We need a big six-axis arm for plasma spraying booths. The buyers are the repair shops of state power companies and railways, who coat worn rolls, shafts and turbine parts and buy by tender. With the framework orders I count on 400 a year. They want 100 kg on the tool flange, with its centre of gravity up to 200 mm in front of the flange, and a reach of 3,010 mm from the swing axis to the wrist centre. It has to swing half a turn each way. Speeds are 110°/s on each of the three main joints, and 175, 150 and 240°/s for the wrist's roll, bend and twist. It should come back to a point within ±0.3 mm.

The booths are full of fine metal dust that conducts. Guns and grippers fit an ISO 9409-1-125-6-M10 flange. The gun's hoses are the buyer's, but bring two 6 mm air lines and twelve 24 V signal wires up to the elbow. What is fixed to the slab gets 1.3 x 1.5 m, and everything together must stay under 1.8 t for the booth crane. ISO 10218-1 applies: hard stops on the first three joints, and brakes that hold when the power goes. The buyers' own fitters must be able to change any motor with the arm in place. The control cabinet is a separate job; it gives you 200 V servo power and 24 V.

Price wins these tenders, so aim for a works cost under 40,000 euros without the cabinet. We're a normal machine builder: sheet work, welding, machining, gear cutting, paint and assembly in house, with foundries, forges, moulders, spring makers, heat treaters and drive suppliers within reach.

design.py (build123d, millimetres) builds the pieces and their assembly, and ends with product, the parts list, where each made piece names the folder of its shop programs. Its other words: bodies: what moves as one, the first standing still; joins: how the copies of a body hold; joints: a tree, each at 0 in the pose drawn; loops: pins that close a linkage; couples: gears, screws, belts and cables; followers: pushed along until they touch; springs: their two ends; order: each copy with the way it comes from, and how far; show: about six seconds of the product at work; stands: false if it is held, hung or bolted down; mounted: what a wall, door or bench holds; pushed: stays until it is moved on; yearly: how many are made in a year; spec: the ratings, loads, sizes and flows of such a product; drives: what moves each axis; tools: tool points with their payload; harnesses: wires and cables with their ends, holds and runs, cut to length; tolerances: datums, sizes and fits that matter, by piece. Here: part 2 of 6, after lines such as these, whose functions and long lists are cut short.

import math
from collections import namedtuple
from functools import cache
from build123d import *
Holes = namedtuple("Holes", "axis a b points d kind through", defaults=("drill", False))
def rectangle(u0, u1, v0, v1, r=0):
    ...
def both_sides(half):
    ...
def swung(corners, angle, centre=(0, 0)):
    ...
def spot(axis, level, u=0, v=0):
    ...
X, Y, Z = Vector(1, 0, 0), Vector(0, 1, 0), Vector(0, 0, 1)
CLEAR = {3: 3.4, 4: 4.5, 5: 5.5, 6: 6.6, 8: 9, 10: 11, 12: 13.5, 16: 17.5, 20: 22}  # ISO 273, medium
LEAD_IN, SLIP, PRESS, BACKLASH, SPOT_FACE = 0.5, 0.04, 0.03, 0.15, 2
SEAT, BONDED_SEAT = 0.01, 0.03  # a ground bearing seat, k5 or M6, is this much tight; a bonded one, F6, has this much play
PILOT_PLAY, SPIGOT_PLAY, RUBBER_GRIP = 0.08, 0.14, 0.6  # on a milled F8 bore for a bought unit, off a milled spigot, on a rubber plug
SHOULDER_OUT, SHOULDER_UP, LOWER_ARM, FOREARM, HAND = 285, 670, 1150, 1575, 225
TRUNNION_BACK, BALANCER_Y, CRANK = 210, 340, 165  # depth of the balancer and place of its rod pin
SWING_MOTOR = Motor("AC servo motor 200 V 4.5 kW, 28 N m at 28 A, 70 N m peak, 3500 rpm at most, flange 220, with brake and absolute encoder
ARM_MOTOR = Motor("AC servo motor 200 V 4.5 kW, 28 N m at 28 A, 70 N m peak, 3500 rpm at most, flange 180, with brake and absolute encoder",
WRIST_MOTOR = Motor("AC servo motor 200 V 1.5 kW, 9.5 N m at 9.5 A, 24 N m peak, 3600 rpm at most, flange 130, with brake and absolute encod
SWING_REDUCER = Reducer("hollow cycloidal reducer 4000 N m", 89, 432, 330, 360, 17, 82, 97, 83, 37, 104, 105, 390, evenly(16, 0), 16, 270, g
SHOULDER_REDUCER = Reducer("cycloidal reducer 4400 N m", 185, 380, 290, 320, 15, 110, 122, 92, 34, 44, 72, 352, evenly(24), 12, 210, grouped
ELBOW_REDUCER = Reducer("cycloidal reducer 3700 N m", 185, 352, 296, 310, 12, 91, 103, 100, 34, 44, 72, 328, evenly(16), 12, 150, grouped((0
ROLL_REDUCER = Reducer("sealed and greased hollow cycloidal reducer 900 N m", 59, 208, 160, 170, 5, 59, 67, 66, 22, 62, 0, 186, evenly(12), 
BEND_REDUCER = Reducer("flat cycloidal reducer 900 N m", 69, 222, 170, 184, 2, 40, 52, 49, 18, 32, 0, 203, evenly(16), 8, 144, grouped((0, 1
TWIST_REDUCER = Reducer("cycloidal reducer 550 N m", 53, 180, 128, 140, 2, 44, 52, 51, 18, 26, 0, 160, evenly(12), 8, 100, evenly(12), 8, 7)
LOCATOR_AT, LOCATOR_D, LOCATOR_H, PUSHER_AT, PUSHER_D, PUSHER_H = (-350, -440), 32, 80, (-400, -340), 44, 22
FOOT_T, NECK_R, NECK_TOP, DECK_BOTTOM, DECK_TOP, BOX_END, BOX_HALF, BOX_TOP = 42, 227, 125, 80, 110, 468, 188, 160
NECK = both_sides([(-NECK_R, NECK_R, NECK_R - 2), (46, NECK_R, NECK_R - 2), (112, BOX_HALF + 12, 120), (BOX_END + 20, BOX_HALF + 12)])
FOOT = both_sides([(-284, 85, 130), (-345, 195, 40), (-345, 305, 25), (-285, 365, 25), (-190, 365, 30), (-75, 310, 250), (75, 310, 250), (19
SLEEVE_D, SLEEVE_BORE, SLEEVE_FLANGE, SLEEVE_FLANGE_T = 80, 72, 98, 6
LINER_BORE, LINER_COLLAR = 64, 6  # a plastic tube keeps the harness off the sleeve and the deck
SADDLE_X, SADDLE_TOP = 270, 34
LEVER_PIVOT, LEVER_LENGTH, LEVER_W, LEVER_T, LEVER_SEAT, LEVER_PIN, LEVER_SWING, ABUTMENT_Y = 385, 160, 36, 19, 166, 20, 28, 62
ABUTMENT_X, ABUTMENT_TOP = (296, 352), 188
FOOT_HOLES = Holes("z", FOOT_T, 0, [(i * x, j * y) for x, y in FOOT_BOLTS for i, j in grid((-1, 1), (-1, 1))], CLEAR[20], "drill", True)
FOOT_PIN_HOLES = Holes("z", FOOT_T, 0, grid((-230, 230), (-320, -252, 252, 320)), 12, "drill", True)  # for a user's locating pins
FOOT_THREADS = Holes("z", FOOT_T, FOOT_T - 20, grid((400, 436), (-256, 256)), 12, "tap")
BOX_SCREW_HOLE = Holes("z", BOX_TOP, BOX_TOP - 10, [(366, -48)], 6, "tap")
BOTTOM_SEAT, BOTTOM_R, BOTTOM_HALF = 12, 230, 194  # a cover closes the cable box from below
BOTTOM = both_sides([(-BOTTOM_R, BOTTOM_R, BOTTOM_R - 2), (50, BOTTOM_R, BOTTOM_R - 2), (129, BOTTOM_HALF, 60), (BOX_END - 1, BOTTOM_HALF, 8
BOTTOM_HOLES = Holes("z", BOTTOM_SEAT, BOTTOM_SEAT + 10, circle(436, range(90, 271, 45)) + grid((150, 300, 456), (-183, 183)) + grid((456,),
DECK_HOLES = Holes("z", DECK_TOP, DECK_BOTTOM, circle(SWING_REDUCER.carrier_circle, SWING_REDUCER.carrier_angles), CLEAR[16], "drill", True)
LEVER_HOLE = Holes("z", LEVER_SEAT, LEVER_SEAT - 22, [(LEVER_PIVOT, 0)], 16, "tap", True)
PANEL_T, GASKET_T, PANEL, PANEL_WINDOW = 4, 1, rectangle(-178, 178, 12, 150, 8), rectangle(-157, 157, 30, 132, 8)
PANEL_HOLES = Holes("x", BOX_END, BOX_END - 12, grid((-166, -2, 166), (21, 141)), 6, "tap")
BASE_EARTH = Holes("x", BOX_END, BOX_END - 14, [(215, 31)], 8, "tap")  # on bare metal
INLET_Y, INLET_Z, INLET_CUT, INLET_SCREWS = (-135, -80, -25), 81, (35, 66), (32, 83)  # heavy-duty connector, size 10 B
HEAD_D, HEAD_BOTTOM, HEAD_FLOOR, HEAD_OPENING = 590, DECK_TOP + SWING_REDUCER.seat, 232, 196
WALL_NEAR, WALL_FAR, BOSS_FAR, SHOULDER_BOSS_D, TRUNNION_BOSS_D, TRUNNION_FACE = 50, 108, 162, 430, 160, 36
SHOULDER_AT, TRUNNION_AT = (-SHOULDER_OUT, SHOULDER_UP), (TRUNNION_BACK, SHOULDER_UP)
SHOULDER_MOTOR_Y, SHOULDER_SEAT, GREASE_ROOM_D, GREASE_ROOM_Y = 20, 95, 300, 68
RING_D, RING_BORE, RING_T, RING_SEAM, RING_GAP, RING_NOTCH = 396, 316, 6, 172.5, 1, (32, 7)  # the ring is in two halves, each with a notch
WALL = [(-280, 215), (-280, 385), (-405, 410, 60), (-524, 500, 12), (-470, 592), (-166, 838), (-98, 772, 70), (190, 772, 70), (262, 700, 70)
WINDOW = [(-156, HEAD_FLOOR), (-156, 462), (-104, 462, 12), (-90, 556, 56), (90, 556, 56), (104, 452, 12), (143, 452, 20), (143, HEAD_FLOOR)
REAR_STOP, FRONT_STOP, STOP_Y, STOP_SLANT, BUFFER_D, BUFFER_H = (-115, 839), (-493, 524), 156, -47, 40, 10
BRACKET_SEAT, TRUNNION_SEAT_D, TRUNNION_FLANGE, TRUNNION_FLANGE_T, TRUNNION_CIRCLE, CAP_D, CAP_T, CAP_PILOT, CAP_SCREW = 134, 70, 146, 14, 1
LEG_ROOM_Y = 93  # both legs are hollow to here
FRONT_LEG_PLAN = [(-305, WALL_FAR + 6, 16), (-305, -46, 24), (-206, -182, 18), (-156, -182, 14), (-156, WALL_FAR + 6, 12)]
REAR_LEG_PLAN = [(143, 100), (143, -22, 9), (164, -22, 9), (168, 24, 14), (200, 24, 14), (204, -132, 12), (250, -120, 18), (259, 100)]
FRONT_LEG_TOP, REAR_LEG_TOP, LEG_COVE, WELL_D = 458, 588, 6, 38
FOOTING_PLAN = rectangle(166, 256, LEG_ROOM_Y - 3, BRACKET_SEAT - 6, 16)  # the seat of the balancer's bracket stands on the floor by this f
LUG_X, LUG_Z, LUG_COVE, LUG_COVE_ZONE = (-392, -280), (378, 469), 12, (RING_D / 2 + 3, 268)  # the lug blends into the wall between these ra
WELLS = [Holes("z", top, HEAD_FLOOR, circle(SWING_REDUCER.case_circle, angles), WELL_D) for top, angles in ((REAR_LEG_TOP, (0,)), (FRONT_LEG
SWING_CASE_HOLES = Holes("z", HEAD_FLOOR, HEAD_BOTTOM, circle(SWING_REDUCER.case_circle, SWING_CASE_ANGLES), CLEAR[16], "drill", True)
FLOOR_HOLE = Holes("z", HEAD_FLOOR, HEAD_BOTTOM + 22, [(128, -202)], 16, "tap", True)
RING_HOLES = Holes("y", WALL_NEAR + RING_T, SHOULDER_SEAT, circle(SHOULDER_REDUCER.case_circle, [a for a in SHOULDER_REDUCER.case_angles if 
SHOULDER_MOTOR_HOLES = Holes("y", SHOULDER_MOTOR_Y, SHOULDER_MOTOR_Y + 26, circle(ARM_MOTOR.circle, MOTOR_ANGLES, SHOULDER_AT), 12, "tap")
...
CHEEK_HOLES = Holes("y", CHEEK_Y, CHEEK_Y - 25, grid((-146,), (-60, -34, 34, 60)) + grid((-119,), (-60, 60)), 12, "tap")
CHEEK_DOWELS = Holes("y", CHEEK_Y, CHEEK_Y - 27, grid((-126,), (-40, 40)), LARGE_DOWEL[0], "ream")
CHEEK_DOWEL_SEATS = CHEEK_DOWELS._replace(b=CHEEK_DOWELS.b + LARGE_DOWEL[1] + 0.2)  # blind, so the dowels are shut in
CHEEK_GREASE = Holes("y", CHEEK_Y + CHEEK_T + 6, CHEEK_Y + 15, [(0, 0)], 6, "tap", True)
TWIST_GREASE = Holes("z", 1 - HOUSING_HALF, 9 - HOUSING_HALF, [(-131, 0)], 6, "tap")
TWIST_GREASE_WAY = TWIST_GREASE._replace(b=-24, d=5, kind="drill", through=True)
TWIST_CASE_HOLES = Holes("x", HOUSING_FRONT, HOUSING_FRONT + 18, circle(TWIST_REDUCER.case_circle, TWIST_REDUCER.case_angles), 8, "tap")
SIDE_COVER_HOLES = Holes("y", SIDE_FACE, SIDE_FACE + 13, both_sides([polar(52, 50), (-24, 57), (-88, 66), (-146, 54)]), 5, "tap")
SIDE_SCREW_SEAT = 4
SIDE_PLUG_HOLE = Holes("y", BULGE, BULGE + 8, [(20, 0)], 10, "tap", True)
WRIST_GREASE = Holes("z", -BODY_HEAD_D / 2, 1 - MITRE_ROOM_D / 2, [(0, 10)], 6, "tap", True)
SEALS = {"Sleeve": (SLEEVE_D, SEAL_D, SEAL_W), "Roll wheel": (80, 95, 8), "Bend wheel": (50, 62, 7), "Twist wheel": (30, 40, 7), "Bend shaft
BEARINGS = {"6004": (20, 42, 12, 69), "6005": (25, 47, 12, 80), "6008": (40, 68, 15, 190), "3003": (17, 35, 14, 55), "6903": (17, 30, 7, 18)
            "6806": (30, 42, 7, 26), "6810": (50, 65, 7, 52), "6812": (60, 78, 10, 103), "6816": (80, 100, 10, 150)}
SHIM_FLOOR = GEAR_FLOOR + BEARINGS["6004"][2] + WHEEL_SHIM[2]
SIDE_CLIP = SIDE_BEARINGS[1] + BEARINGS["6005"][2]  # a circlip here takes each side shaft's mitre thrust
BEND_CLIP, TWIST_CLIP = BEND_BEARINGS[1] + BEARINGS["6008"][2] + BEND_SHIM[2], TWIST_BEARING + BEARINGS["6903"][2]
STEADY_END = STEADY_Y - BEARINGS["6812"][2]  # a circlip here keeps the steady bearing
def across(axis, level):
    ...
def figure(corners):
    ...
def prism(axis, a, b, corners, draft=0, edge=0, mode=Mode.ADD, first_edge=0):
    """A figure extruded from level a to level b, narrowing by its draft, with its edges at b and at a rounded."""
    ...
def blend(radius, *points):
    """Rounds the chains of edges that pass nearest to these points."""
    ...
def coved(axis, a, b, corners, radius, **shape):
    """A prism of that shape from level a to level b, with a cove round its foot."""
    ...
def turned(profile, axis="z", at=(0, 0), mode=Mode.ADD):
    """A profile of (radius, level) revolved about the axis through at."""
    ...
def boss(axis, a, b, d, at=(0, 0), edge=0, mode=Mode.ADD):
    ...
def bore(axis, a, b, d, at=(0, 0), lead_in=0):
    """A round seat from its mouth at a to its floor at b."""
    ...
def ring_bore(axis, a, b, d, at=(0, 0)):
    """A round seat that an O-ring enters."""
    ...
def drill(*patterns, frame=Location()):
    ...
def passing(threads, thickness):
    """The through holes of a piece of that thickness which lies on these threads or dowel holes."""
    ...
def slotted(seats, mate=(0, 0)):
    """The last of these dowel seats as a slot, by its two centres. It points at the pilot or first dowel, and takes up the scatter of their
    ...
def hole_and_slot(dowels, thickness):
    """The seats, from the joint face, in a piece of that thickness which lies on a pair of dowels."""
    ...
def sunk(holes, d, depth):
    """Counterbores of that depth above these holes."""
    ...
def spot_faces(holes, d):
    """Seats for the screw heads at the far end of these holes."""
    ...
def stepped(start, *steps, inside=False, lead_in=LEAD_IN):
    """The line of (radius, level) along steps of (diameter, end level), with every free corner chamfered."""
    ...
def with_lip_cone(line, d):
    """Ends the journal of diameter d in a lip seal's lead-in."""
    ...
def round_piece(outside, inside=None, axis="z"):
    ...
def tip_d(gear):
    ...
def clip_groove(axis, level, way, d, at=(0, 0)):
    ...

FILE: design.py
# ======== Castings: with stock, each is as it leaves the sand
def base_casting(stock=0):
    with BuildPart() as base:
        prism("z", -stock, FOOT_T, FOOT)
        prism("z", FOOT_T, NECK_TOP, NECK, draft=3)
        prism("z", NECK_TOP, BOX_TOP, rectangle(230, BOX_END + 50, -BOX_HALF, BOX_HALF, 30), draft=4, edge=8)
        prism("x", BOX_END + stock, BOX_END + 60, rectangle(-400, 400, -10, 200), mode=Mode.SUBTRACT)
        blend(48, (0, -NECK_R, FOOT_T))
        blend(6, (0, -312, FOOT_T))
        blend(4, (0, -NECK_R + 4, NECK_TOP))
        for side in (-1, 1):  # the stop lever's abutments
            prism("z", BOX_TOP, ABUTMENT_TOP, rectangle(*ABUTMENT_X, side * ABUTMENT_Y, side * 160, 14), draft=14, edge=4)
            blend(8, (ABUTMENT_X[0], side * 100, BOX_TOP))
        boss("z", BOX_TOP - 2, LEVER_SEAT + stock, 50, (LEVER_PIVOT, 0))
        prism("y", 15 - NECK_R, -NECK_R - 4, rectangle(-24, 24, 68, 112, 6), draft=8, edge=2)  # carries the zero mark
        prism("z", BOX_TOP - 2, BOX_TOP + 1, rectangle(426, 458, -20, 100, 3))  # carries the rating plate
        # hollow underside with the cover's seat, cable box and pockets under the flanks
        bore("z", -5, BOTTOM_SEAT + 1, 2 * BOTTOM_R + 18)
        prism("z", -5, BOTTOM_SEAT + 1, rectangle(0, BOX_END + 5, -BOTTOM_HALF - 9, BOTTOM_HALF + 9), mode=Mode.SUBTRACT)
        prism("z", BOTTOM_SEAT + 2, BOTTOM_SEAT - stock, BOTTOM)
        turned([(0, -5), (207, -5), (202, 100, 6), (186, 100, 8), (166, DECK_BOTTOM - SPOT_FACE, 8), (0, DECK_BOTTOM - SPOT_FACE)], mode=Mode.SUBTRACT)
        prism("y", -170, 170, [(110, -5), (110, 64, 12), (238, 98, 20), (262, BOX_TOP - 16, 14), (BOX_END - 22, BOX_TOP - 16, 10), (BOX_END - 22, -5)], mode=Mode.SUBTRACT)
        prism("z", -5, 99, both_sides([(192, 30, 30), (150, 120, 60), (92, 168, 4), (250, 168, 10)]), mode=Mode.SUBTRACT)
        prism("x", BOX_END - 30, BOX_END + 5, PANEL_WINDOW, mode=Mode.SUBTRACT)
        prism("y", -400, 400, [(-192, -5), (-170, 9, 20), (170, 9, 20), (192, -5)], mode=Mode.SUBTRACT)
        prism("x", -400, 500, [(-192, -5), (-170, 7, 20), (170, 7, 20), (192, -5)], mode=Mode.SUBTRACT)
        for side in (-1, 1):
            prism("y", side * 400, side * (BOTTOM_R + 5), [(-26, 0), (-20, 24, 4), (20, 24, 4), (26, 0)], mode=Mode.SUBTRACT)
        prism("y", -175, 175, rectangle(SADDLE_X - 42, SADDLE_X - 24, SADDLE_TOP - 12, SADDLE_TOP, 4))
        prism("x", SADDLE_X - 30, SADDLE_X + 16, rectangle(-6, 6, SADDLE_TOP - 9, SADDLE_TOP - 1, 2), edge=1)  # the harness is tied to this prong
        bore("z", NECK_TOP, DECK_TOP + stock, SWING_REDUCER.carrier + PILOT_PLAY - 2 * stock, lead_in=LEAD_IN)
        bore("z", NECK_TOP, 0, SLEEVE_D + 4)
    return base.part


def make_base():
    with BuildPart() as base:
        add(base_casting())
        bore("z", DECK_TOP, DECK_TOP - SLEEVE_FLANGE_T, SLEEVE_FLANGE, lead_in=LEAD_IN)
        drill(FOOT_HOLES, DECK_HOLES, spot_faces(DECK_HOLES, 26), LEVER_HOLE, PANEL_HOLES, BASE_EARTH)
        drill(FOOT_PIN_HOLES, FOOT_THREADS, BOX_SCREW_HOLE, BOTTOM_HOLES)
    return base.part


def head_casting(stock=0):
    with BuildPart() as head:
        # upright wall with the shoulder boss, the rear stop, the trunnion boss and two pads
        prism("y", WALL_FAR, WALL_NEAR, WALL, edge=8, first_edge=8)
        boss("y", BOSS_FAR, TRUNNION_FACE - stock, TRUNNION_BOSS_D, TRUNNION_AT)
        turned([(0, WALL_NEAR), (SHOULDER_BOSS_D / 2 - 2, WALL_NEAR, 7), (SHOULDER_BOSS_D / 2, BOSS_FAR, 4), (0, BOSS_FAR)], "y", SHOULDER_AT)
        prism("z", 745, REAR_STOP[1], rectangle(-174, -88, 98, STOP_Y + 24, 10), draft=1, edge=2)
        prism("y", WALL_FAR - 2, TRUNNION_FACE + 3, rectangle(TRUNNION_BACK - 34, TRUNNION_BACK + 34, SHOULDER_UP + 50, SHOULDER_UP + 90, 5), edge=2)
        for x in sorted({x for x, _ in SIDE_HOLES.points}):
            prism("y", WALL_NEAR + 8, SIDE_HOLES.a, rectangle(x - 23, x + 23, 689, 771, 22), draft=10, edge=3)
        prism("y", WALL_NEAR, SHOULDER_MOTOR_Y - stock, rectangle(-SHOULDER_OUT - 95, -SHOULDER_OUT + 95, SHOULDER_UP - 95, SHOULDER_UP + 95, 24), draft=5)
        blend(8, (-SHOULDER_OUT, WALL_NEAR, SHOULDER_UP + 95))
        prism("y", WALL_FAR, WALL_NEAR + 24, [(-58, 586, 20), (-50, 738, 20), (146, 738, 12), (124, 670, 80), (160, 586, 12)], draft=5, edge=12, mode=Mode.SUBTRACT)
        prism("y", WALL_NEAR + 2, WALL_NEAR - 1, rectangle(-SHOULDER_OUT - 25, -SHOULDER_OUT + 25, SHOULDER_UP + 118, SHOULDER_UP + 152, 3))  # carries a type plate
        turned([(0, WALL_NEAR + 2), (20, WALL_NEAR + 2), (15, AXIS_CLIP_HOLE.a, 2), (0, AXIS_CLIP_HOLE.a)], "y", AXIS_CLIP_HOLE.points[0])
        # front leg with its sunk flank, and the lug before it
        prism("z", HEAD_BOTTOM + 4, FRONT_LEG_TOP, FRONT_LEG_PLAN, edge=10, first_edge=4)
        for plan in (FRONT_LEG_PLAN, REAR_LEG_PLAN, FOOTING_PLAN):  # both legs and the footing blend into the floor
            add(coved("z", HEAD_FLOOR, HEAD_FLOOR + 2 * LEG_COVE, plan, LEG_COVE) & Solid.make_cylinder(HEAD_D / 2 - 7, FRONT_LEG_TOP))
        prism("y", -160, -189, rectangle(-202, -159, 402, 464, 8), edge=4)
        prism("y", 70, -8, rectangle(*LUG_X, *LUG_Z, 16), draft=3, edge=10)
        inner, outer = (Solid.make_cylinder(r, WALL_FAR, Plane(spot("y", 0, *SHOULDER_AT), z_dir=Y)) for r in LUG_COVE_ZONE)
        add(coved("y", WALL_NEAR, WALL_NEAR - LUG_COVE - 1, rectangle(LUG_X[0] + 2, LUG_X[1] - 2, LUG_Z[0], LUG_Z[1] - 2, 14), LUG_COVE) & (outer - inner))
        prism("z", 252, 436, [(-300, -70, 5), (-281, -66, 10), (-217, -153, 10), (-228, -170, 5)], edge=4, first_edge=4, mode=Mode.SUBTRACT)
        prism("y", WALL_FAR + 7, 16, rectangle(-374, -300, 416, 448, 12), edge=8, mode=Mode.SUBTRACT)
        prism("z", HEAD_FLOOR - 5, 398, [(-140, LEG_ROOM_Y, 11), (-276, LEG_ROOM_Y, 24), (-276, -40, 24), (-196, -150, 16), (-140, -150, 11)], edge=10, mode=Mode.SUBTRACT)
        # rear leg with its lifting block
        prism("z", 225, 560, REAR_LEG_PLAN)
        prism("z", 540, REAR_LEG_TOP, rectangle(142, 265, -140, 100, 14), edge=7)
        loft([across("z", z) * figure(corners) for z, corners in ((405, rectangle(198, 214, -134, 58, 6)), (540, rectangle(143, 264, -139, 96, 14)))], ruled=True)
        prism("y", WALL_FAR - 10, BRACKET_SEAT + stock, rectangle(152, 261, HEAD_FLOOR + 8, BRACKET_Z[1] + 2, 12))
        prism("x", 270, 162, rectangle(46, LEG_ROOM_Y + 1, HEAD_FLOOR - 2, 564, 20), draft=1, edge=8, mode=Mode.SUBTRACT)
        prism("y", 60, -100, [(280, 262), (230, 262, 12), (228, 410, 40), (166, 546, 12), (280, 546)], edge=8, mode=Mode.SUBTRACT)
        prism("y", WALL_NEAR - 1, WALL_FAR + 1, WINDOW, mode=Mode.SUBTRACT)
        boss("z", HEAD_BOTTOM, HEAD_FLOOR, HEAD_D, edge=6)
        prism("y", -10, 10, [(226, HEAD_FLOOR - 2), (288, HEAD_FLOOR - 2), (276, 250, 30), (268, 305, 10), (226, 320)])  # the rib at the rear leg's heel
        drill(*WELLS)
        prism("y", 15 - HEAD_D / 2, -HEAD_D / 2 - 2, rectangle(-47, 47, HEAD_BOTTOM + 1, HEAD_FLOOR - 1, 3), edge=2)  # carries the zero mark
        for d, at in ((PEDESTAL_FOOT, (0, 0)), (PEDESTAL_NOSE, SWING_MOTOR_AT)):  # the pedestal's seat
            boss("z", HEAD_FLOOR - 2, HEAD_FLOOR + stock, d + 2, at)
        boss("z", HEAD_BOTTOM - stock, HEAD_BOTTOM + 10, SWING_REDUCER.d + 20)
        turned([(220, HEAD_BOTTOM - 5), (223, HEAD_BOTTOM + 22, 10), (255, HEAD_BOTTOM + 22, 10), (258, HEAD_BOTTOM - 5)], mode=Mode.SUBTRACT)
        prism("z", HEAD_BOTTOM, HEAD_BOTTOM + 30, rectangle(DOG_AT[0], -218, -45, 45))  # backs the dog
        bore("y", STOP_Y + 30, SHOULDER_SEAT + SPOT_FACE, SHOULDER_REDUCER.d + 12, SHOULDER_AT)
        bore("y", STOP_Y, SHOULDER_SEAT + stock, SHOULDER_REDUCER.d + 4, SHOULDER_AT)
        ring_bore("y", SHOULDER_SEAT + stock, SHOULDER_SEAT - 14, SHOULDER_REDUCER.spigot + PILOT_PLAY - 2 * stock, SHOULDER_AT)
        boss("y", SHOULDER_SEAT, GREASE_ROOM_Y, GREASE_ROOM_D, SHOULDER_AT, 5, Mode.SUBTRACT)
        ring_bore("y", SHOULDER_MOTOR_Y - stock, SHOULDER_SEAT, ARM_MOTOR.pilot + PILOT_PLAY - 2 * stock, SHOULDER_AT)
        bore("y", TRUNNION_FACE - stock, BOSS_FAR, TRUNNION_SEAT_D - 2 * stock, TRUNNION_AT, LEAD_IN)
        ring_bore("z", HEAD_BOTTOM - stock, HEAD_BOTTOM + 17, SWING_REDUCER.spigot + PILOT_PLAY - 2 * stock)
        bore("z", HEAD_BOTTOM, HEAD_FLOOR + stock, HEAD_OPENING)
    return head.part


def make_head():
    with BuildPart() as head:
        add(head_casting())
        turned(rectangle(RING_BORE / 2 - 1, RING_D / 2 + 1, WALL_NEAR - 1, WALL_NEAR + RING_T), "y", SHOULDER_AT, Mode.SUBTRACT)
        bore("z", HEAD_FLOOR, HEAD_FLOOR - BEARINGS["6004"][2], BEARINGS["6004"][1], SWING_MOTOR_AT, LEAD_IN)
        bore("z", HEAD_FLOOR, HEAD_BOTTOM, 34, SWING_MOTOR_AT)
        bore("z", HEAD_BOTTOM, HEAD_BOTTOM + DOG_SHANK + 1, DOG_SHANK_D, DOG_AT, LEAD_IN)
        drill(SWING_CASE_HOLES, RING_HOLES, SHOULDER_MOTOR_HOLES, NEAR_TRUNNION_HOLES, SIDE_HOLES, TOP_HOLES, LIFT_HOLE, SHOULDER_GREASE)
        drill(STOP_HOLES, REAR_STOP_HOLE, FLOOR_HOLE, BRACKET_HOLES, BRACKET_DOWELS, PEDESTAL_HOLES, PEDESTAL_DOWELS, LEG_CLIP_HOLE, AXIS_CLIP_HOLE)
    return head.part


def pedestal_casting(stock=0):
    half, (_, y) = SWING_MOTOR.flange / 2, SWING_MOTOR_AT
    with BuildPart() as pedestal:
        turned([(0, HEAD_FLOOR - stock), (PEDESTAL_FOOT / 2, HEAD_FLOOR - stock), (PEDESTAL_FOOT / 2, HEAD_FLOOR + PEDESTAL_FOOT_T, 2), (DOME_D / 2 + 1, HEAD_FLOOR + PEDESTAL_FOOT_T, 3), (DOME_D / 2 - 1, DOME_TOP, 14), (0, DOME_TOP)])
        turned([(0, HEAD_FLOOR - stock), (PEDESTAL_NOSE / 2, HEAD_FLOOR - stock), (PEDESTAL_NOSE / 2, 312, 20), (half - 4, PEDESTAL_TOP - 32, 10), (half - 4, PEDESTAL_TOP - 10), (0, PEDESTAL_TOP - 10)], at=SWING_MOTOR_AT)
        prism("z", PEDESTAL_TOP + stock, PEDESTAL_TOP - 24, rectangle(-half, half, y - half, y + half, 42), edge=5)
        prism("x", -22, 22, [(y, 300), (y - 58, 300), (y - half - 3, 385, 10), (y - half - 3, PEDESTAL_TOP - 6), (y, PEDESTAL_TOP - 6)])
        prism("y", y - 28, y - 12, [(-54, 282), (54, 282), (half - 3, 348, 12), (half - 3, PEDESTAL_TOP - 12), (3 - half, PEDESTAL_TOP - 12), (3 - half, 348, 12)])
        prism("y", y - half + 2, y - half - 8, rectangle(-19, 19, PEDESTAL_TOP - 24, PEDESTAL_TOP - 8, 3), edge=1)
        boss("z", HEAD_FLOOR - 5, SEAL_Z, HEAD_OPENING, edge=10, mode=Mode.SUBTRACT)
        turned([(0, HEAD_FLOOR - 5), (53, HEAD_FLOOR - 5), (53, 322, 10), (80, 372, 10), (80, PEDESTAL_TOP - 22, 8), (0, PEDESTAL_TOP - 22)], at=SWING_MOTOR_AT, mode=Mode.SUBTRACT)
        ring_bore("z", PEDESTAL_TOP + stock, PEDESTAL_TOP - 30, SWING_MOTOR.pilot + PILOT_PLAY - 2 * stock, SWING_MOTOR_AT)
        bore("z", SEAL_Z, PEDESTAL_TOP + 5, SLEEVE_D + 6)
    return pedestal.part


def make_pedestal():
    with BuildPart() as pedestal:
        add(pedestal_casting())
        bore("z", SEAL_Z, SEAL_Z + SEAL_W, SEAL_D, lead_in=LEAD_IN)
        drill(passing(PEDESTAL_HOLES, PEDESTAL_FOOT_T), *hole_and_slot(PEDESTAL_DOWELS, PEDESTAL_FOOT_T), SWING_MOTOR_HOLES, SWING_GREASE)
    return pedestal.part


def bracket_casting(stock=0):  # a box beam under the balancer
    (front, back), (low, high) = BRACKET_X, BRACKET_BEAM
    with BuildPart() as bracket:
        prism("y", BRACKET_SEAT - stock, BRACKET_SEAT + BRACKET_FOOT, rectangle(BRACKET_X[0] - 4, BRACKET_X[1] + 4, *BRACKET_Z, 26), edge=3)
        prism("x", *BRACKET_X, [(BRACKET_SEAT + 10, low), (BRACKET_FAR - 6, low, 16), (BRACKET_FAR - 6, 640), (BRACKET_NEAR + 6, 640), (BRACKET_NEAR + 6, 600, 40), (440, high, 40), (BRACKET_SEAT + 10, high)])
        prism("y", BRACKET_SEAT - 5, BRACKET_FAR, rectangle(front + BRACKET_WALL, back - BRACKET_WALL - 8, low + BRACKET_WALL, high - BRACKET_WALL, 24), mode=Mode.SUBTRACT)
        prism("x", front + BRACKET_WALL + 4, back - BRACKET_WALL - 12, [(436, high - 50), (BRACKET_FAR - 26, 584, 8), (BRACKET_FAR - 26, high - 50)], mode=Mode.SUBTRACT)
        boss("y", BRACKET_FAR + stock, BRACKET_NEAR, TRUNNION_BOSS_D - 6, TRUNNION_AT, 5)
        bore("y", BRACKET_FAR + stock, BRACKET_NEAR, TRUNNION_SEAT_D - 2 * stock, TRUNNION_AT, LEAD_IN)
    return bracket.part


def make_bracket():
    with BuildPart() as bracket:
        add(bracket_casting())
        drill(passing(BRACKET_HOLES, BRACKET_FOOT), *hole_and_slot(BRACKET_DOWELS, BRACKET_FOOT), FAR_TRUNNION_HOLES, BRACKET_CLIP_HOLE)
    return bracket.part


def balancer_outside(stock=0):
    with BuildPart() as can:
        turned([(0, CAN_FRONT - 2.5 * stock), (CAN_D / 2, CAN_FRONT - stock), (CAN_D / 2, 248, 42), (58, CAN_END - 4), (54 - stock, CAN_END + stock), (0, CAN_END + 2 * stock)], "x")
        for side in (-1, 1):
            turned([(0, side * 120), (56, side * 120), (50, side * (CAN_BOSS - 3)), (50 - stock / 10, side * (CAN_BOSS + stock)), (0, side * (CAN_BOSS + stock))], "y")
            loft([across("y", side * y) * figure(rectangle(-w, w, -h, h, 6)) for y, w, h in ((70, 26, 128), (118, 22, 120), (CAN_BOSS - 6, 17, 50))], ruled=True)
    return can.part


def balancer_room(stock=0, prints=5):
    with BuildPart() as room:
        turned([(0, CAN_FRONT - prints), (CAN_MOUTH / 2 - stock, CAN_FRONT - prints), (CAN_MOUTH / 2 - stock, CAN_FRONT + 30 - 2.5 * stock), (CAN_BORE / 2, CAN_FRONT + 45), (CAN_BORE / 2, 238, 28),
                (JACK_HOLE / 2, CAN_END - 20), (JACK_HOLE / 2, CAN_END + prints), (0, CAN_END + prints)], "x")
    return room.part


def make_balancer_housing():
    with BuildPart() as can:
        add(balancer_outside())
        add(balancer_room(), mode=Mode.SUBTRACT)
        for side in (-1, 1):
            bore("y", side * CAN_BOSS, side * (CAN_BOSS - TRUNNION_NEEDLES[2] - 2), TRUNNION_NEEDLES[1], lead_in=LEAD_IN)
        drill(LID_HOLES, JACK_COVER_HOLES)
    return can.part


def arm_section(z, wall):
    """The arm's outline at a height; each size is the mean over a stretch, which rounds the bends between the rows."""
    def sizes(level):
        low, high = next((pair for pair in zip(ARM_ROWS, ARM_ROWS[1:]) if level <= pair[1][0]), ARM_ROWS[-2:])
        return [a + (b - a) * (level - low[0]) / (high[0] - low[0]) for a, b in zip(low, high)]

    _, front, back, near, far, front_chamfer, back_chamfer = (sum(size) / len(size) for size in zip(*(sizes(z + dz) for dz in range(-30, 31, 5))))
    x0, x1, y0, y1, a, b, r = front + wall, back - wall, near + wall, far - wall, front_chamfer - wall / 2, back_chamfer - wall / 2, 18
    return across("z", z) * figure([(x0 + a, y0, r), (x1 - b, y0, r), (x1, y0 + b, r), (x1, y1 - b, r), (x1 - b, y1, r), (x0 + a, y1, r), (x0, y1 - a, r), (x0, y0 + a, r)])


def arm_beam(low, high, wall=0):
    return Solid.make_loft([arm_section(z, wall).wire() for z in range(low, high + 1, 30)])

def lower_arm_casting(stock=0):
    top, (x, z) = (0, LOWER_ARM), CORE_HOLE_AT
    with BuildPart() as arm:
        add(arm_beam(ARM_ROWS[0][0], ARM_ROWS[-1][0]))
        turned([(0, HUB_NEAR), (HUB_D / 2 - 2, HUB_NEAR, 3), (HUB_D / 2, 300), (HUB_D / 2 - 2, HUB_FAR + stock), (0, HUB_FAR + stock)], "y")
        turned([(0, ELBOW_SEAT - stock), (ELBOW_D / 2, ELBOW_SEAT - stock), (ELBOW_D / 2 + 1, 340, 900), (ELBOW_D / 2, HUB_FAR, 5), (0, HUB_FAR)], "y", top)
        prism("y", ARM_NEAR + 50, STOP_Y - 14, ARM_DOG, edge=3)
        loft([across("y", y) * figure(corners) for y, corners in ((ARM_NEAR + 30, [(-196, 352), (-62, 268), (-110, 230), (-205, 215)]), (STOP_Y, [(-146, 287), (-80, 261), (-110, 235), (-186, 205)]))], ruled=True)
        prism("y", ARM_NEAR + 30, STOP_Y + 27, rectangle(-15, 15, 220, 240, 3))  # carries the zero mark
        prism("x", -220, -236, rectangle(265, 335, 205, 250, 8), draft=15)
        prism("y", ARM_NEAR + 10, ARM_NEAR - CORE_BOSS, [(x - 52, z - 45, 38), (x + 35, z - 45, 38), (x + 58, 790, 8), (x - 20, 790, 8)], draft=15, edge=2)
        boss("y", ARM_FAR - 4, ARM_FAR + CORE_BOSS, 84, CORE_HOLE_AT, 3)
        prism("x", -82, 62, [(ARM_NEAR + 8, 730), (ARM_NEAR + 1, 730), (ARM_NEAR - 3, 794, 2), (ARM_NEAR + 44, 842), (ARM_NEAR + 44, 830)])  # the crease under the elbow
        prism("y", ARM_FAR - 30, ELBOW_STOP_Y - ELBOW_STOP_W / 2, swung(rectangle(*ELBOW_DOG_R, -ELBOW_DOG_HALF, ELBOW_DOG_HALF, 3), ELBOW_DOG_ANGLE, top), edge=2)
        # hollow from the shoulder hub to the elbow
        add(arm_beam(160, 940, ARM_WALL), mode=Mode.SUBTRACT)
        turned([(0, HUB_FLOOR + SPOT_FACE), (HUB_D / 2 - 17, HUB_FLOOR + SPOT_FACE, 10), (HUB_D / 2 - 17, HUB_COVER_HOLES.b - 2, 10), (HUB_OPENING / 2, HUB_COVER_HOLES.b - 2), (HUB_OPENING / 2, HUB_FAR + 5), (0, HUB_FAR + 5)], "y", mode=Mode.SUBTRACT)
        prism("y", ARM_NEAR + 24, ARM_FAR - 24, [(-210, 175, 4), (-132, 175, 4), (-196, 72, 6)], mode=Mode.SUBTRACT)
        prism("y", ARM_NEAR + 40, STOP_Y + 8, [(-134, 262, 8), (-104, 250, 8), (-114, 228, 8), (-172, 194, 6)], mode=Mode.SUBTRACT)
        prism("y", HUB_FAR - ROD_PIN_L - 12, HUB_FAR - 5, both_sides([(CRANK - 37, 24, 20), (178, 74), (196, 20)]))
        prism("z", -200, 200, rectangle(CRANK - 47, 250, BALANCER_Y - SLOT_W / 2, BALANCER_Y + SLOT_W / 2, SLOT_R), mode=Mode.SUBTRACT)
        bore("y", HUB_NEAR, HUB_SEAT - stock, SHOULDER_REDUCER.carrier + PILOT_PLAY - 2 * stock, lead_in=LEAD_IN)
        bore("y", ARM_FAR + 5, TOP_FLOOR + SPOT_FACE, TOP_RECESS, top)
        turned([(0, TOP_ROOM_Y), (TOP_ROOM_D / 2 + 4, TOP_ROOM_Y), (TOP_ROOM_D / 2 - 6, ELBOW_GREASE.a, 8), (0, ELBOW_GREASE.a)], "y", top)
        turned([(0, ELBOW_SEAT), (TOP_ROOM_D / 2, ELBOW_SEAT), (TOP_ROOM_D / 2, TOP_ROOM_Y, 20), (0, TOP_ROOM_Y)], "y", top, Mode.SUBTRACT)
        ring_bore("y", ELBOW_SEAT - stock, ELBOW_SEAT + 14, ELBOW_REDUCER.spigot + PILOT_PLAY - 2 * stock, top)
        bore("y", ARM_NEAR - 20, ARM_FAR + 20, CORE_HOLE_D, CORE_HOLE_AT)
        bore("y", HUB_FAR + 5, HUB_FAR - ROD_PIN_L - 15, EYE_NEEDLES[0] - 4, (CRANK, 0))
    return arm.part


def make_lower_arm():
    with BuildPart() as arm:
        add(lower_arm_casting())
        bore("y", HUB_FAR, HUB_FAR - ROD_PIN_L - 0.5, EYE_NEEDLES[0], (CRANK, 0), LEAD_IN)
        drill(HUB_HOLES, spot_faces(HUB_HOLES, 26), ELBOW_CASE_HOLES, spot_faces(ELBOW_CASE_HOLES, 20), HUB_COVER_HOLES._replace(b=HUB_COVER_HOLES.b - 2), ARM_CLIP_HOLES, ELBOW_GREASE)
        drill(ELBOW_BUFFER_HOLE, frame=ELBOW_DOG)
    return arm.part


def elbow_casting(stock=0):
    with BuildPart() as housing:
        boss("y", DISC_FAR, DISC_NEAR, ELBOW_D, edge=6)
        prism("y", DISC_FAR - 1, DISC_NEAR + 1, [(-170, 192), (BOX_BACK, 194, 200), (10, 183), (40, -180), (-110, -200, 120), (-170, -232)], edge=5, first_edge=10)
        prism("y", DISC_FAR - 2, DISC_NEAR + 2, rectangle(-16, 12, 170, 196, 8))
        turned([(0, DISC_NEAR), (DISC_RING_D / 2 + 4, DISC_NEAR), (DISC_RING_D / 2, DISC_NEAR - DISC_RING_T), (0, DISC_NEAR - DISC_RING_T)], "y")
        add(coved("y", DISC_NEAR + 2, BUTTRESS_Y, BUTTRESS, BUTTRESS_FILLET))
        prism("z", BUTTRESS[0][1], 138, [(-160, BUTTRESS_Y + 2), (-160, 76), (BOX_BACK - 4, 110, 12), (BOX_BACK - 4, BUTTRESS_Y, BUTTRESS_FILLET), (BOX_BACK - 3 + BUTTRESS_FILLET, BUTTRESS_Y), (BOX_BACK - 4, BUTTRESS_Y + 20)])
        prism("y", BUTTRESS_Y + 1, ELBOW_MOTOR_Y - stock, rectangle(-92, 92, -92, 92, 11))
        for at in BUTTRESS_HOLES.points:
            boss("y", BUTTRESS_Y + 1, ELBOW_MOTOR_Y - stock, OUTER_SEAT_D, at)
        prism("x", GEAR_JOINT - stock, MOTOR_FACE - 4, GEAR_CASE, edge=5)
        prism("x", MOTOR_FACE - 6, MOTOR_FACE + stock, rectangle(-248, 156, MOTOR_ROW - 68, MOTOR_ROW + 68, 14))
        prism("x", MOTOR_FACE - 12, BOX_BACK - 4, GEAR_CASE[:3] + [(-165, -58, 8), (DISC_FAR, -58)])
        prism("x", BOX_BACK - 6, BOX_BACK + stock, JUNCTION_COVER)
        prism("y", -150, PORT_FACE - stock, rectangle(GEAR_JOINT + 1, BOX_BACK - 1, -59, 106, 6))
        long, wide = (INLET_CUT[1] + ARM_INLET_EXTRA) / 2, INLET_CUT[0] / 2
        prism("y", DISC_FAR - 20, ARM_INLET_FACE + stock, swung(rectangle(-long - 15, long + 15, -wide - 5, wide + 5, 5), ARM_INLET_SLANT, ARM_INLET_AT))
        for side, end in zip((-1, 1), ELBOW_RANGE):  # the stop lugs
            (inner, outer), face = ELBOW_DOG_R, side * (ELBOW_DOG_HALF + BUFFER_H)
            lug = [(inner, face, 3), (outer - 2, face, 6), (inner + 12, 3 * face, 10), (inner - 20, 3 * face, 6)]
            prism("y", DISC_FAR - 8, ELBOW_STOP_Y + ELBOW_STOP_W / 2, swung(lug, ELBOW_DOG_ANGLE + end + side * OVERRUN), edge=2)
        prism("y", -246, CASE_PAD_HOLE.a, rectangle(GEAR_JOINT + 1, GEAR_JOINT + 21, -186, -130, 4), edge=2)
        prism("y", -246, -257, [(GEAR_JOINT + 2, -184), (GEAR_JOINT + 20, -184), (GEAR_JOINT + 26, -244, 4), (GEAR_JOINT + 12, -244, 4)], edge=1)
        # gear room, junction box, and the harness's way from the inlet to the port plate
        prism("x", GEAR_JOINT - 5, GEAR_FLOOR, GEAR_ROOM, mode=Mode.SUBTRACT)
        for holes in STUD_HOLES:
            boss("x", GEAR_FLOOR + 1, holes.a - stock, 34, holes.points[0])
        prism("x", BOX_BACK + 5, BOX_BACK - 28, JUNCTION_ROOM, edge=5, mode=Mode.SUBTRACT)
        prism("x", BOX_BACK, JUNCTION_FLOOR, [(-124, 106, 12), (90, 106, 12), (90, 178, 12), (-80, 178, 12)], draft=2, edge=5, mode=Mode.SUBTRACT)
        prism("y", 80, DISC_FAR - 18, rectangle(JUNCTION_FLOOR + 8, MOTOR_FACE - 14, 112, 166, 14), mode=Mode.SUBTRACT)
        prism("y", *BUTTRESS_ROOM_Y, [(GEAR_FLOOR - 8, -62), (-116, -82, 14), (-98, -52, 20), (-98, 46, 20), (-114, 68, 12), (GEAR_FLOOR - 8, 68)], edge=6, first_edge=6, mode=Mode.SUBTRACT)
        prism("y", *BUTTRESS_ROOM_Y, [(-185, 113), (-122, 113, 10), (-140, 165, 12), (-185, 165)], edge=6, first_edge=6, mode=Mode.SUBTRACT)
        prism("y", ARM_INLET_FACE + 5, DISC_FAR - 25, swung(rectangle(-long - 1, long + 1, -wide - 1, wide + 1, 4), ARM_INLET_SLANT, ARM_INLET_AT), mode=Mode.SUBTRACT)
        prism("x", BOX_BACK, PASSAGE_FLOOR, [(-146, -3, 10), (-113, -3, 10), (-66, 116, 10), (-112, 146, 10), (-146, 103, 12)], mode=Mode.SUBTRACT)
        prism("y", PORT_FACE - 5, -112, rectangle(GEAR_JOINT + 12, BOX_BACK - 18, -4, 82, 10), mode=Mode.SUBTRACT)
        prism("x", GEAR_JOINT + 20, BOX_BACK - 20, [(PORT_FACE - 5, -61), (-184, -61), (-182, -24, 20), (-164, 0), (PORT_FACE - 5, 0)], mode=Mode.SUBTRACT)
        prism("x", GEAR_JOINT + 34, BOX_BACK - 20, [(-244, -102), (-214, -91, 30), (-183, -65, 20), (-182, -40), (-244, -40)], mode=Mode.SUBTRACT)
        for at in MOTOR_AT.values():
            ring_bore("x", MOTOR_FACE + stock, GEAR_FLOOR - 1, WRIST_MOTOR.pilot + PILOT_PLAY - 2 * stock, at)
        bore("y", DISC_FAR, ELBOW_CARRIER_Y + stock, ELBOW_REDUCER.carrier + PILOT_PLAY - 2 * stock, lead_in=LEAD_IN)
        bore("y", DISC_FAR, ELBOW_CARRIER_Y - 6, ARM_MOTOR.pilot + 6)
        for at in ELBOW_MOTOR_HOLES.points:  # dimples thin the pad's corners
            turned([(0, DISC_FAR), (21, DISC_FAR), (19, ELBOW_CARRIER_Y - 20, 12), (0, ELBOW_CARRIER_Y - 20)], "y", at, Mode.SUBTRACT)
        ring_bore("y", ELBOW_MOTOR_Y - stock, DISC_FAR, ARM_MOTOR.pilot + PILOT_PLAY - 2 * stock)
    return housing.part


def make_elbow_housing():
    with BuildPart() as housing:
        add(elbow_casting())
        bore("x", GEAR_FLOOR, SHIM_FLOOR, BEARINGS["6004"][1], lead_in=LEAD_IN)
        bore("x", GEAR_FLOOR, SHIM_FLOOR + 2, 34)
        drill(ELBOW_CARRIER_HOLES, ELBOW_CARRIER_SINKS, ELBOW_MOTOR_HOLES, DISC_HOLES, WRIST_MOTOR_HOLES, *STUD_HOLES)
        drill(GEAR_COVER_HOLES, GEAR_COVER_DOWELS, JUNCTION_HOLES, PORT_HOLES, CASE_CLIP_HOLE, GEAR_GREASE, slotted(ELBOW_DOWELS), ZERO_MARK_HOLE, CASE_PAD_HOLE)
        drill(BUTTRESS_HOLES, ARM_INLET_HOLES, GUIDE_HOLES, JUNCTION_CLIP_HOLE)
    return housing.part


def gear_cover_casting(stock=0):
    front = GEAR_JOINT - GEAR_COVER_T
    with BuildPart() as cover:
        add(coved("x", front, front - 38, rectangle(*HUMP_Y, *HUMP_Z, HUMP_R), HUMP_COVE, draft=2, edge=36))
        prism("x", front, NOSE_FRONT, rectangle(HUMP_Y[0], DISC_FAR, *HUMP_Z, HUMP_R), draft=2, mode=Mode.INTERSECT)  # the cove keeps clear of the rim and the near screws
        prism("x", GEAR_JOINT + stock, front, GEAR_CASE, draft=1.5, edge=1)
        turned([(0, front + 2), (NOSE_D / 2 + 12, front + 2), (NOSE_D / 2 + 12, front), (NOSE_D / 2 + 2, front, 8), (NOSE_D / 2, NOSE_FRONT - stock), (0, NOSE_FRONT - stock)], "x")
        prism("x", GEAR_JOINT + 5, front - 20, rectangle(-72, 88, 102, 178, 26), draft=2, edge=18, mode=Mode.SUBTRACT)
        turned([(0, NOSE_FRONT - 5), (NOSE_BORE / 2 - 2, NOSE_FRONT - 5), (NOSE_BORE / 2 - 4, front - 2, 12), (45, front - 2), (44, GEAR_JOINT + 5), (0, GEAR_JOINT + 5)], "x", mode=Mode.SUBTRACT)
    return cover.part


def make_gear_cover():
    with BuildPart() as cover:
        add(gear_cover_casting())
        bore("x", GEAR_JOINT, GEAR_JOINT - BEARINGS["6816"][2], BEARINGS["6816"][1], lead_in=LEAD_IN)
        bore("x", GEAR_JOINT, NOSE_FRONT, SEALS["Roll wheel"][1])
        bore("x", NOSE_FRONT, NOSE_FRONT + FOREARM_SPIGOT + 1, NOSE_BORE, lead_in=LEAD_IN)
        screw_holes = passing(GEAR_COVER_HOLES, COVER_SCREW_SEAT)
        drill(screw_holes, sunk(screw_holes, 24, SPOT_FACE), *hole_and_slot(GEAR_COVER_DOWELS, GEAR_COVER_T), NOSE_HOLES, COVER_GREASE)
    return cover.part


def forearm_outside(stock=0):
    back, front, r = NOSE_FRONT, FOREARM_FRONT, TUBE_D / 2
    spigot = (NOSE_BORE - SPIGOT_PLAY) / 2 + stock
    end, seat = back + FOREARM_SPIGOT, back - REAR_FLANGE_T
    with BuildPart() as forearm:
        turned([(0, end), (spigot - LEAD_IN, end), (spigot, end - LEAD_IN * (not stock)), (spigot, back), (NOSE_D / 2, back), (NOSE_D / 2, seat), (FLANGE_ROOT / 2, seat, ROOT_FILLET), (FLANGE_ROOT / 2, seat - ROOT_FILLET - 1),
                (r + 1, back - 56, 80), (r, front + 175, 150), (BELL_D / 2, front + 100, 120), (BELL_D / 2, front + 42, 2), (BELL_D / 2 + 2.5, front + 39, 2), (BELL_D / 2 + 2.5, front + 30, 2),
                (FRONT_FLANGE_D / 2, front + 27, 2), (FRONT_FLANGE_D / 2, front), (0, front)], "x")
        turned([(0, -r), (34, -r), (28, -BELL_D / 2 - 2, 3), (0, -BELL_D / 2 - 3)], "y", (FOREARM_BOSS, 0))
        for x in FOREARM_PADS:  # seats for a user's hose clamps
            for side in (-1, 1):
                prism("z", side * (r - 10), side * PAD_TOP, rectangle(x - 20, x + 20, -32, 32, 16), draft=30, edge=3)
    return forearm.part


def forearm_room(prints=15):
    back, front, r = NOSE_FRONT, FOREARM_FRONT, TUBE_D / 2 - TUBE_WALL
    with BuildPart() as room:
        turned([(0, back + FOREARM_SPIGOT + prints), (r + 6, back + FOREARM_SPIGOT + prints), (r + 6, back + 2), (r, back + 2), (r, front + 170, 100), (r + 13, front + 100, 100), (r + 13, front - prints), (0, front - prints)], "x")
    return room.part


def make_forearm():
    with BuildPart() as forearm:
        add(forearm_outside())
        add(forearm_room(), mode=Mode.SUBTRACT)
        bore("x", FOREARM_FRONT, FOREARM_FRONT + 9, ROLL_REDUCER.spigot + PILOT_PLAY, lead_in=LEAD_IN)
        drill(passing(NOSE_HOLES, REAR_FLANGE_T), ROLL_CASE_HOLES, PAD_SCREW_HOLES, sunk(PAD_SCREW_HOLES, 15, SPOT_FACE))
    return forearm.part


def wrist_body_casting(stock=0):
    journal = (BEARINGS["6812"][0] + SEAT) / 2 + stock
    with BuildPart() as body:
        prism("x", 0, BODY_BACK - 5, rectangle(-NECK_HALF_Y, NECK_HALF_Y, -NECK_HALF_Z, NECK_HALF_Z, 16))
        turned([(0, 150), (40, 150), (54, BODY_BACK - BODY_FLANGE_T), (BODY_FLANGE_D / 2, BODY_BACK - BODY_FLANGE_T, 2), (BODY_FLANGE_D / 2, BODY_BACK + stock), (0, BODY_BACK + stock)], "x")
        boss("x", ROLL_CARRIER_HOLES.b, ROLL_CARRIER_HOLES.b - SPOT_FACE, BODY_FLANGE_D - 4 if stock else BODY_ROOT_D)
        flange = BEND_CARRIER_Y - BEND_FLANGE_T
        turned([(0, STEADY_END - stock), (journal - LEAD_IN, STEADY_END - stock), (journal, STEADY_END + LEAD_IN), (journal, JOURNAL_ROOT - stock), (34, JOURNAL_ROOT - stock),
                (34, SIDE_INNER + 3), (BODY_HEAD_D / 2, SIDE_INNER + 3, 5), (BODY_HEAD_D / 2, flange, 8), (BEND_REDUCER.carrier / 2, flange, 3), (BEND_REDUCER.carrier / 2, BEND_CARRIER_Y + stock), (0, BEND_CARRIER_Y + stock)], "y")
        loft([across("y", y) * figure(corners) for y, corners in ((-36, rectangle(30, 130, -36, 36, 4)), (SIDE_INNER + 2, rectangle(40, 118, -30, 30, 4)))], ruled=True)  # carries the zero mark
        turned([(0, BODY_BACK + 5), (BODY_BORE / 2 - 2, BODY_BACK + 5), (BODY_BORE / 2 - 2, BEND_MITRE_BACK + 4), (BEND_MITRE_WAY / 2 - 2, BEND_MITRE_BACK), (BEND_MITRE_WAY / 2 - 2, BEND_MITRE_BACK - 5),
                (MITRE_ROOM_D / 2 - 0.5, BEND_MITRE_BACK - 8), (MITRE_ROOM_D / 2 - 0.5, 10), (0, 10)], "x", mode=Mode.SUBTRACT)
        turned([(0, BEND_CARRIER_Y + 5), (BODY_BORE / 2 - 2, BEND_CARRIER_Y + 5), (BODY_BORE / 2 - 2, flange + 4), (MITRE_ROOM_D / 2, flange - 2), (MITRE_ROOM_D / 2, 7 - SIDE_BEARINGS[0], 10), (0, 7 - SIDE_BEARINGS[0])],
               "y", mode=Mode.SUBTRACT)
        bore("y", 0, -90, TWIST_MITRE_WAY - 4)
    return body.part


def make_wrist_body():
    with BuildPart() as body:
        add(wrist_body_casting())
        bore("x", BODY_BACK, BEND_BEARINGS[0], BODY_BORE, lead_in=LEAD_IN)
        bore("x", BEND_BEARINGS[0], BEND_MITRE_BACK - 9, BEND_MITRE_WAY)
        clip_groove("x", BEND_CLIP, 1, BODY_BORE)
        ring_bore("y", BEND_CARRIER_Y, BEND_CARRIER_Y - BEND_FLANGE_T, BODY_BORE)
        bore("y", STEADY_END, -SIDE_BEARINGS[0], BEARINGS["6005"][1], lead_in=LEAD_IN)
        bore("y", -SIDE_BEARINGS[0], 8 - SIDE_BEARINGS[0], TWIST_MITRE_WAY)
        clip_groove("y", -SIDE_CLIP, -1, BEARINGS["6005"][1])
        drill(ROLL_CARRIER_HOLES, BEND_CARRIER_HOLES, spot_faces(BEND_CARRIER_HOLES, 16), WRIST_GREASE)
    return body.part


def side_outline():
    return both_sides([(SIDE_END_R, 44, 43), (-48, HOUSING_HALF, 90), (HOUSING_FRONT + 3, HOUSING_HALF, 16)])


def bend_housing_casting(stock=0):
    lay = (-LAY, 0)
    with BuildPart() as housing:
        prism("y", SIDE_FACE - stock, SIDE_INNER, side_outline(), edge=4)
        prism("y", SIDE_INNER - 5, 36, both_sides([(-LAY + 30, 10, 12), (-LAY - 26, HOUSING_HALF - 1, 10), (HOUSING_FRONT + 5, HOUSING_HALF - 1)]))
        prism("y", 30, CHEEK_Y + stock, rectangle(HOUSING_FRONT + 3, -116, -HOUSING_HALF, HOUSING_HALF, 10))
        prism("y", NECK_HALF_Y + 6, CHEEK_Y + stock, CHEEK_SEAT)
        boss("x", HOUSING_FRONT - stock, HOUSING_FRONT + 24, TWIST_REDUCER.d, edge=4)
        # gear rooms
        for at, gear in (((0, 0), CROSS_GEAR), (lay, LAY_GEAR)):
            bore("y", SIDE_FACE - 5, SIDE_FLOOR, tip_d(gear) + 4, at)
        bore("y", SIDE_FLOOR, SIDE_INNER, SEALS["Steady"][1] - 4)
        boss("y", SIDE_FLOOR, 25, TWIST_MITRE_WAY - 4, lay, 5, Mode.SUBTRACT)
        bore("x", HOUSING_FRONT - 5, -LAY - 6, 54)
    return housing.part


def make_bend_housing():
    with BuildPart() as housing:
        add(bend_housing_casting())
        bore("y", SIDE_FLOOR, STEADY_Y, BEARINGS["6812"][1], lead_in=LEAD_IN)
        bore("y", SIDE_FLOOR, -SIDE_BEARINGS[0], BEARINGS["6005"][1], (-LAY, 0), LEAD_IN)
        ring_bore("x", HOUSING_FRONT, HOUSING_FRONT + 9, TWIST_REDUCER.spigot + PILOT_PLAY)
        bore("y", STEADY_Y, SIDE_INNER, SEALS["Steady"][1])
        bore("y", -SIDE_BEARINGS[0], -5, TWIST_MITRE_WAY, (-LAY, 0))
        clip_groove("y", -SIDE_CLIP, -1, BEARINGS["6005"][1], (-LAY, 0))
        clip_groove("y", STEADY_END, -1, BEARINGS["6812"][1])
        drill(CHEEK_HOLES, CHEEK_DOWELS, TWIST_CASE_HOLES, SIDE_COVER_HOLES, TWIST_GREASE, TWIST_GREASE_WAY)
    return housing.part


def cheek_casting(stock=0):
    r, top = BEND_REDUCER.d / 2, CHEEK_Y + CHEEK_T
    with BuildPart() as cheek:
        turned([(0, CHEEK_Y - stock), (r + 2, CHEEK_Y - stock), (r + 1, top, 3), (r - 20, top, 6), (r - 36, top + 6, 12), (0, top + 6)], "y")
        prism("y", CHEEK_Y - stock, top - 1, rectangle(HOUSING_FRONT + 1, -60, -HOUSING_HALF - 2, HOUSING_HALF + 2, 10), draft=2, edge=1)
        turned([(0, CHEEK_Y - 5), (r - 22, CHEEK_Y - 5), (r - 24, CHEEK_Y + 15, 3), (0, CHEEK_Y + 15)], "y", mode=Mode.SUBTRACT)
    return cheek.part


def make_cheek():
    with BuildPart() as cheek:
        add(cheek_casting())
        ring_bore("y", CHEEK_Y, CHEEK_Y + 13, BEND_REDUCER.spigot + PILOT_PLAY)
        screw_holes = passing(CHEEK_HOLES, CHEEK_SCREW_SEAT)
        drill(BEND_CASE_HOLES, screw_holes, sunk(screw_holes, 25, SPOT_FACE), CHEEK_DOWEL_SEATS, CHEEK_GREASE)
    return cheek.part


def wrist_cover_casting(stock=0):
    with BuildPart() as cover:
        prism("y", SIDE_FACE + stock, SIDE_FACE - SIDE_COVER_T, side_outline(), draft=2, edge=1)
        prism("y", SIDE_FACE - SIDE_COVER_T + 1, BULGE, both_sides([(40, 15, 14), (-50, 52, 50), (-126, 52, 48)]), draft=25, edge=3)
        blend(2.5, (-126, SIDE_FACE - SIDE_COVER_T, 0))
        prism("y", SIDE_FACE + 5, SIDE_PLUG_HOLE.b, both_sides([(33, 13, 12), (-50, 44, 44), (-119, 44, 40)]), draft=10, edge=3, mode=Mode.SUBTRACT)
    return cover.part


def make_wrist_cover():
    with BuildPart() as cover:
        add(wrist_cover_casting())
        screw_holes = passing(SIDE_COVER_HOLES, SIDE_SCREW_SEAT)
        drill(screw_holes, sunk(screw_holes, 9.5, SIDE_COVER_T - SIDE_SCREW_SEAT), SIDE_PLUG_HOLE)
    return cover.part


# ======== Turned pieces: their lines are (outside, inside), each from the low end to the high one
def plain_turned(lines):
    with BuildPart() as piece:
        round_piece(*lines)
    return piece.part

SLEEVE_L = DOME_TOP - DECK_TOP + SLEEVE_FLANGE_T
SLEEVE = with_lip_cone(stepped(0, (SLEEVE_FLANGE - SLIP, SLEEVE_FLANGE_T), (SLEEVE_D + 1, SLEEVE_L - 22), (SLEEVE_D, SLEEVE_L)), SLEEVE_D), stepped(0, (SLEEVE_BORE, SLEEVE_L), inside=True)
LINER_FOOT, LINER_TOP = DECK_BOTTOM - 2 * SPOT_FACE, DOME_TOP + LINER_COLLAR
LINER = (stepped(LINER_FOOT, (SLEEVE_BORE - 0.3, DOME_TOP - 30), (SLEEVE_BORE + 0.2, DOME_TOP), (SLEEVE_BORE + 3, LINER_TOP)), stepped(LINER_FOOT, (LINER_BORE, LINER_TOP), inside=True, lead_in=2.5))
LOCATOR = stepped(-24, (16, -5), (12.8, 0), (LOCATOR_D, 52), (LOCATOR_D - 6, LOCATOR_H), lead_in=1.4), None
PUSHER = stepped(0, (PUSHER_D, PUSHER_H), lead_in=1), stepped(0, (CLEAR[12], PUSHER_H), inside=True)
DOG = stepped(-DOG_BUFFER[2] - 3, (DOG_BUFFER[0] + 6, -DOG_BUFFER[2]), (DOG_BUFFER[0] + RUBBER_GRIP, 0), (DOG_SHANK_D + 0.05, DOG_SHANK), lead_in=1), None
CAP = stepped(-5, (CAP_PILOT - 0.1, 0), (CAP_D, CAP_T - 4))[:-1] + [(CAP_D / 2 - 4, CAP_T)], [(0, -5), (0, CAP_T - 3), (30, CAP_T - 3), (35, CAP_T)]
OUTER_PILOT, INNER_PILOT = (spring.d - 2 * spring.wire - 4 for spring in (OUTER_SPRING, INNER_SPRING))
LID_SEAT = SPRING_SEAT - CAN_FRONT
LID = (stepped(-LID_T, (CAN_D, 0), (CAN_MOUTH - 0.1, LID_SEAT), (OUTER_PILOT, LID_SEAT + SPRING_STEP), (INNER_PILOT, LID_SEAT + 2 * SPRING_STEP), (BUSH_D + 22, BUSH_AT + BUSH_L), lead_in=1),
       stepped(-LID_T, (BUSH_D, BUSH_AT + BUSH_L), inside=True))
LID_GREASE = Holes("z", -LID_T, BUSH_AT - GREASE_RING_W, [(0, GREASE_RING_D / 2 - 3)], 6, "tap", True)
LID_SCREW_HOLES = Holes("z", -LID_T, 0, LID_HOLES.points, CLEAR[8], "drill", True)
BUSH = stepped(0, (BUSH_D + 0.08, BUSH_L)), stepped(0, (ROD_D + 0.18, BUSH_L), inside=True)  # pressed in, it leaves the rod 0.1
SPRING_DISC = stepped(-2 * SPRING_STEP, (INNER_PILOT, -SPRING_STEP), (OUTER_PILOT, 0), (OUTER_SPRING.d + 2, DISC_T), lead_in=1), stepped(-2 * SPRING_STEP, (ROD_THREAD + 0.5, DISC_T), inside=True)
ROD = stepped(-30, (ROD_THREAD, -6), (19.6, 0), (ROD_D, ROD_LENGTH), (ROD_THREAD, ROD_LENGTH + 21), (19.6, ROD_LENGTH + 27), (ROD_THREAD, ROD_LENGTH + 64), lead_in=2), None
EYE_THREAD = Holes("x", EYE_NECK, EYE_NECK - 32, [(0, 0)], ROD_THREAD, "tap")
EYE_GREASE = Holes("y", EYE_D / 2, EYE_NEEDLES[1] / 2 - 1.5, [(4, 0)], 6, "tap", True)  # it opens between the two bearings
ROD_PIN_LINES = stepped(0, (EYE_NEEDLES[0] - SLIP, ROD_PIN_L), lead_in=1), None  # shut in by the hub cover, and drawn by its thread
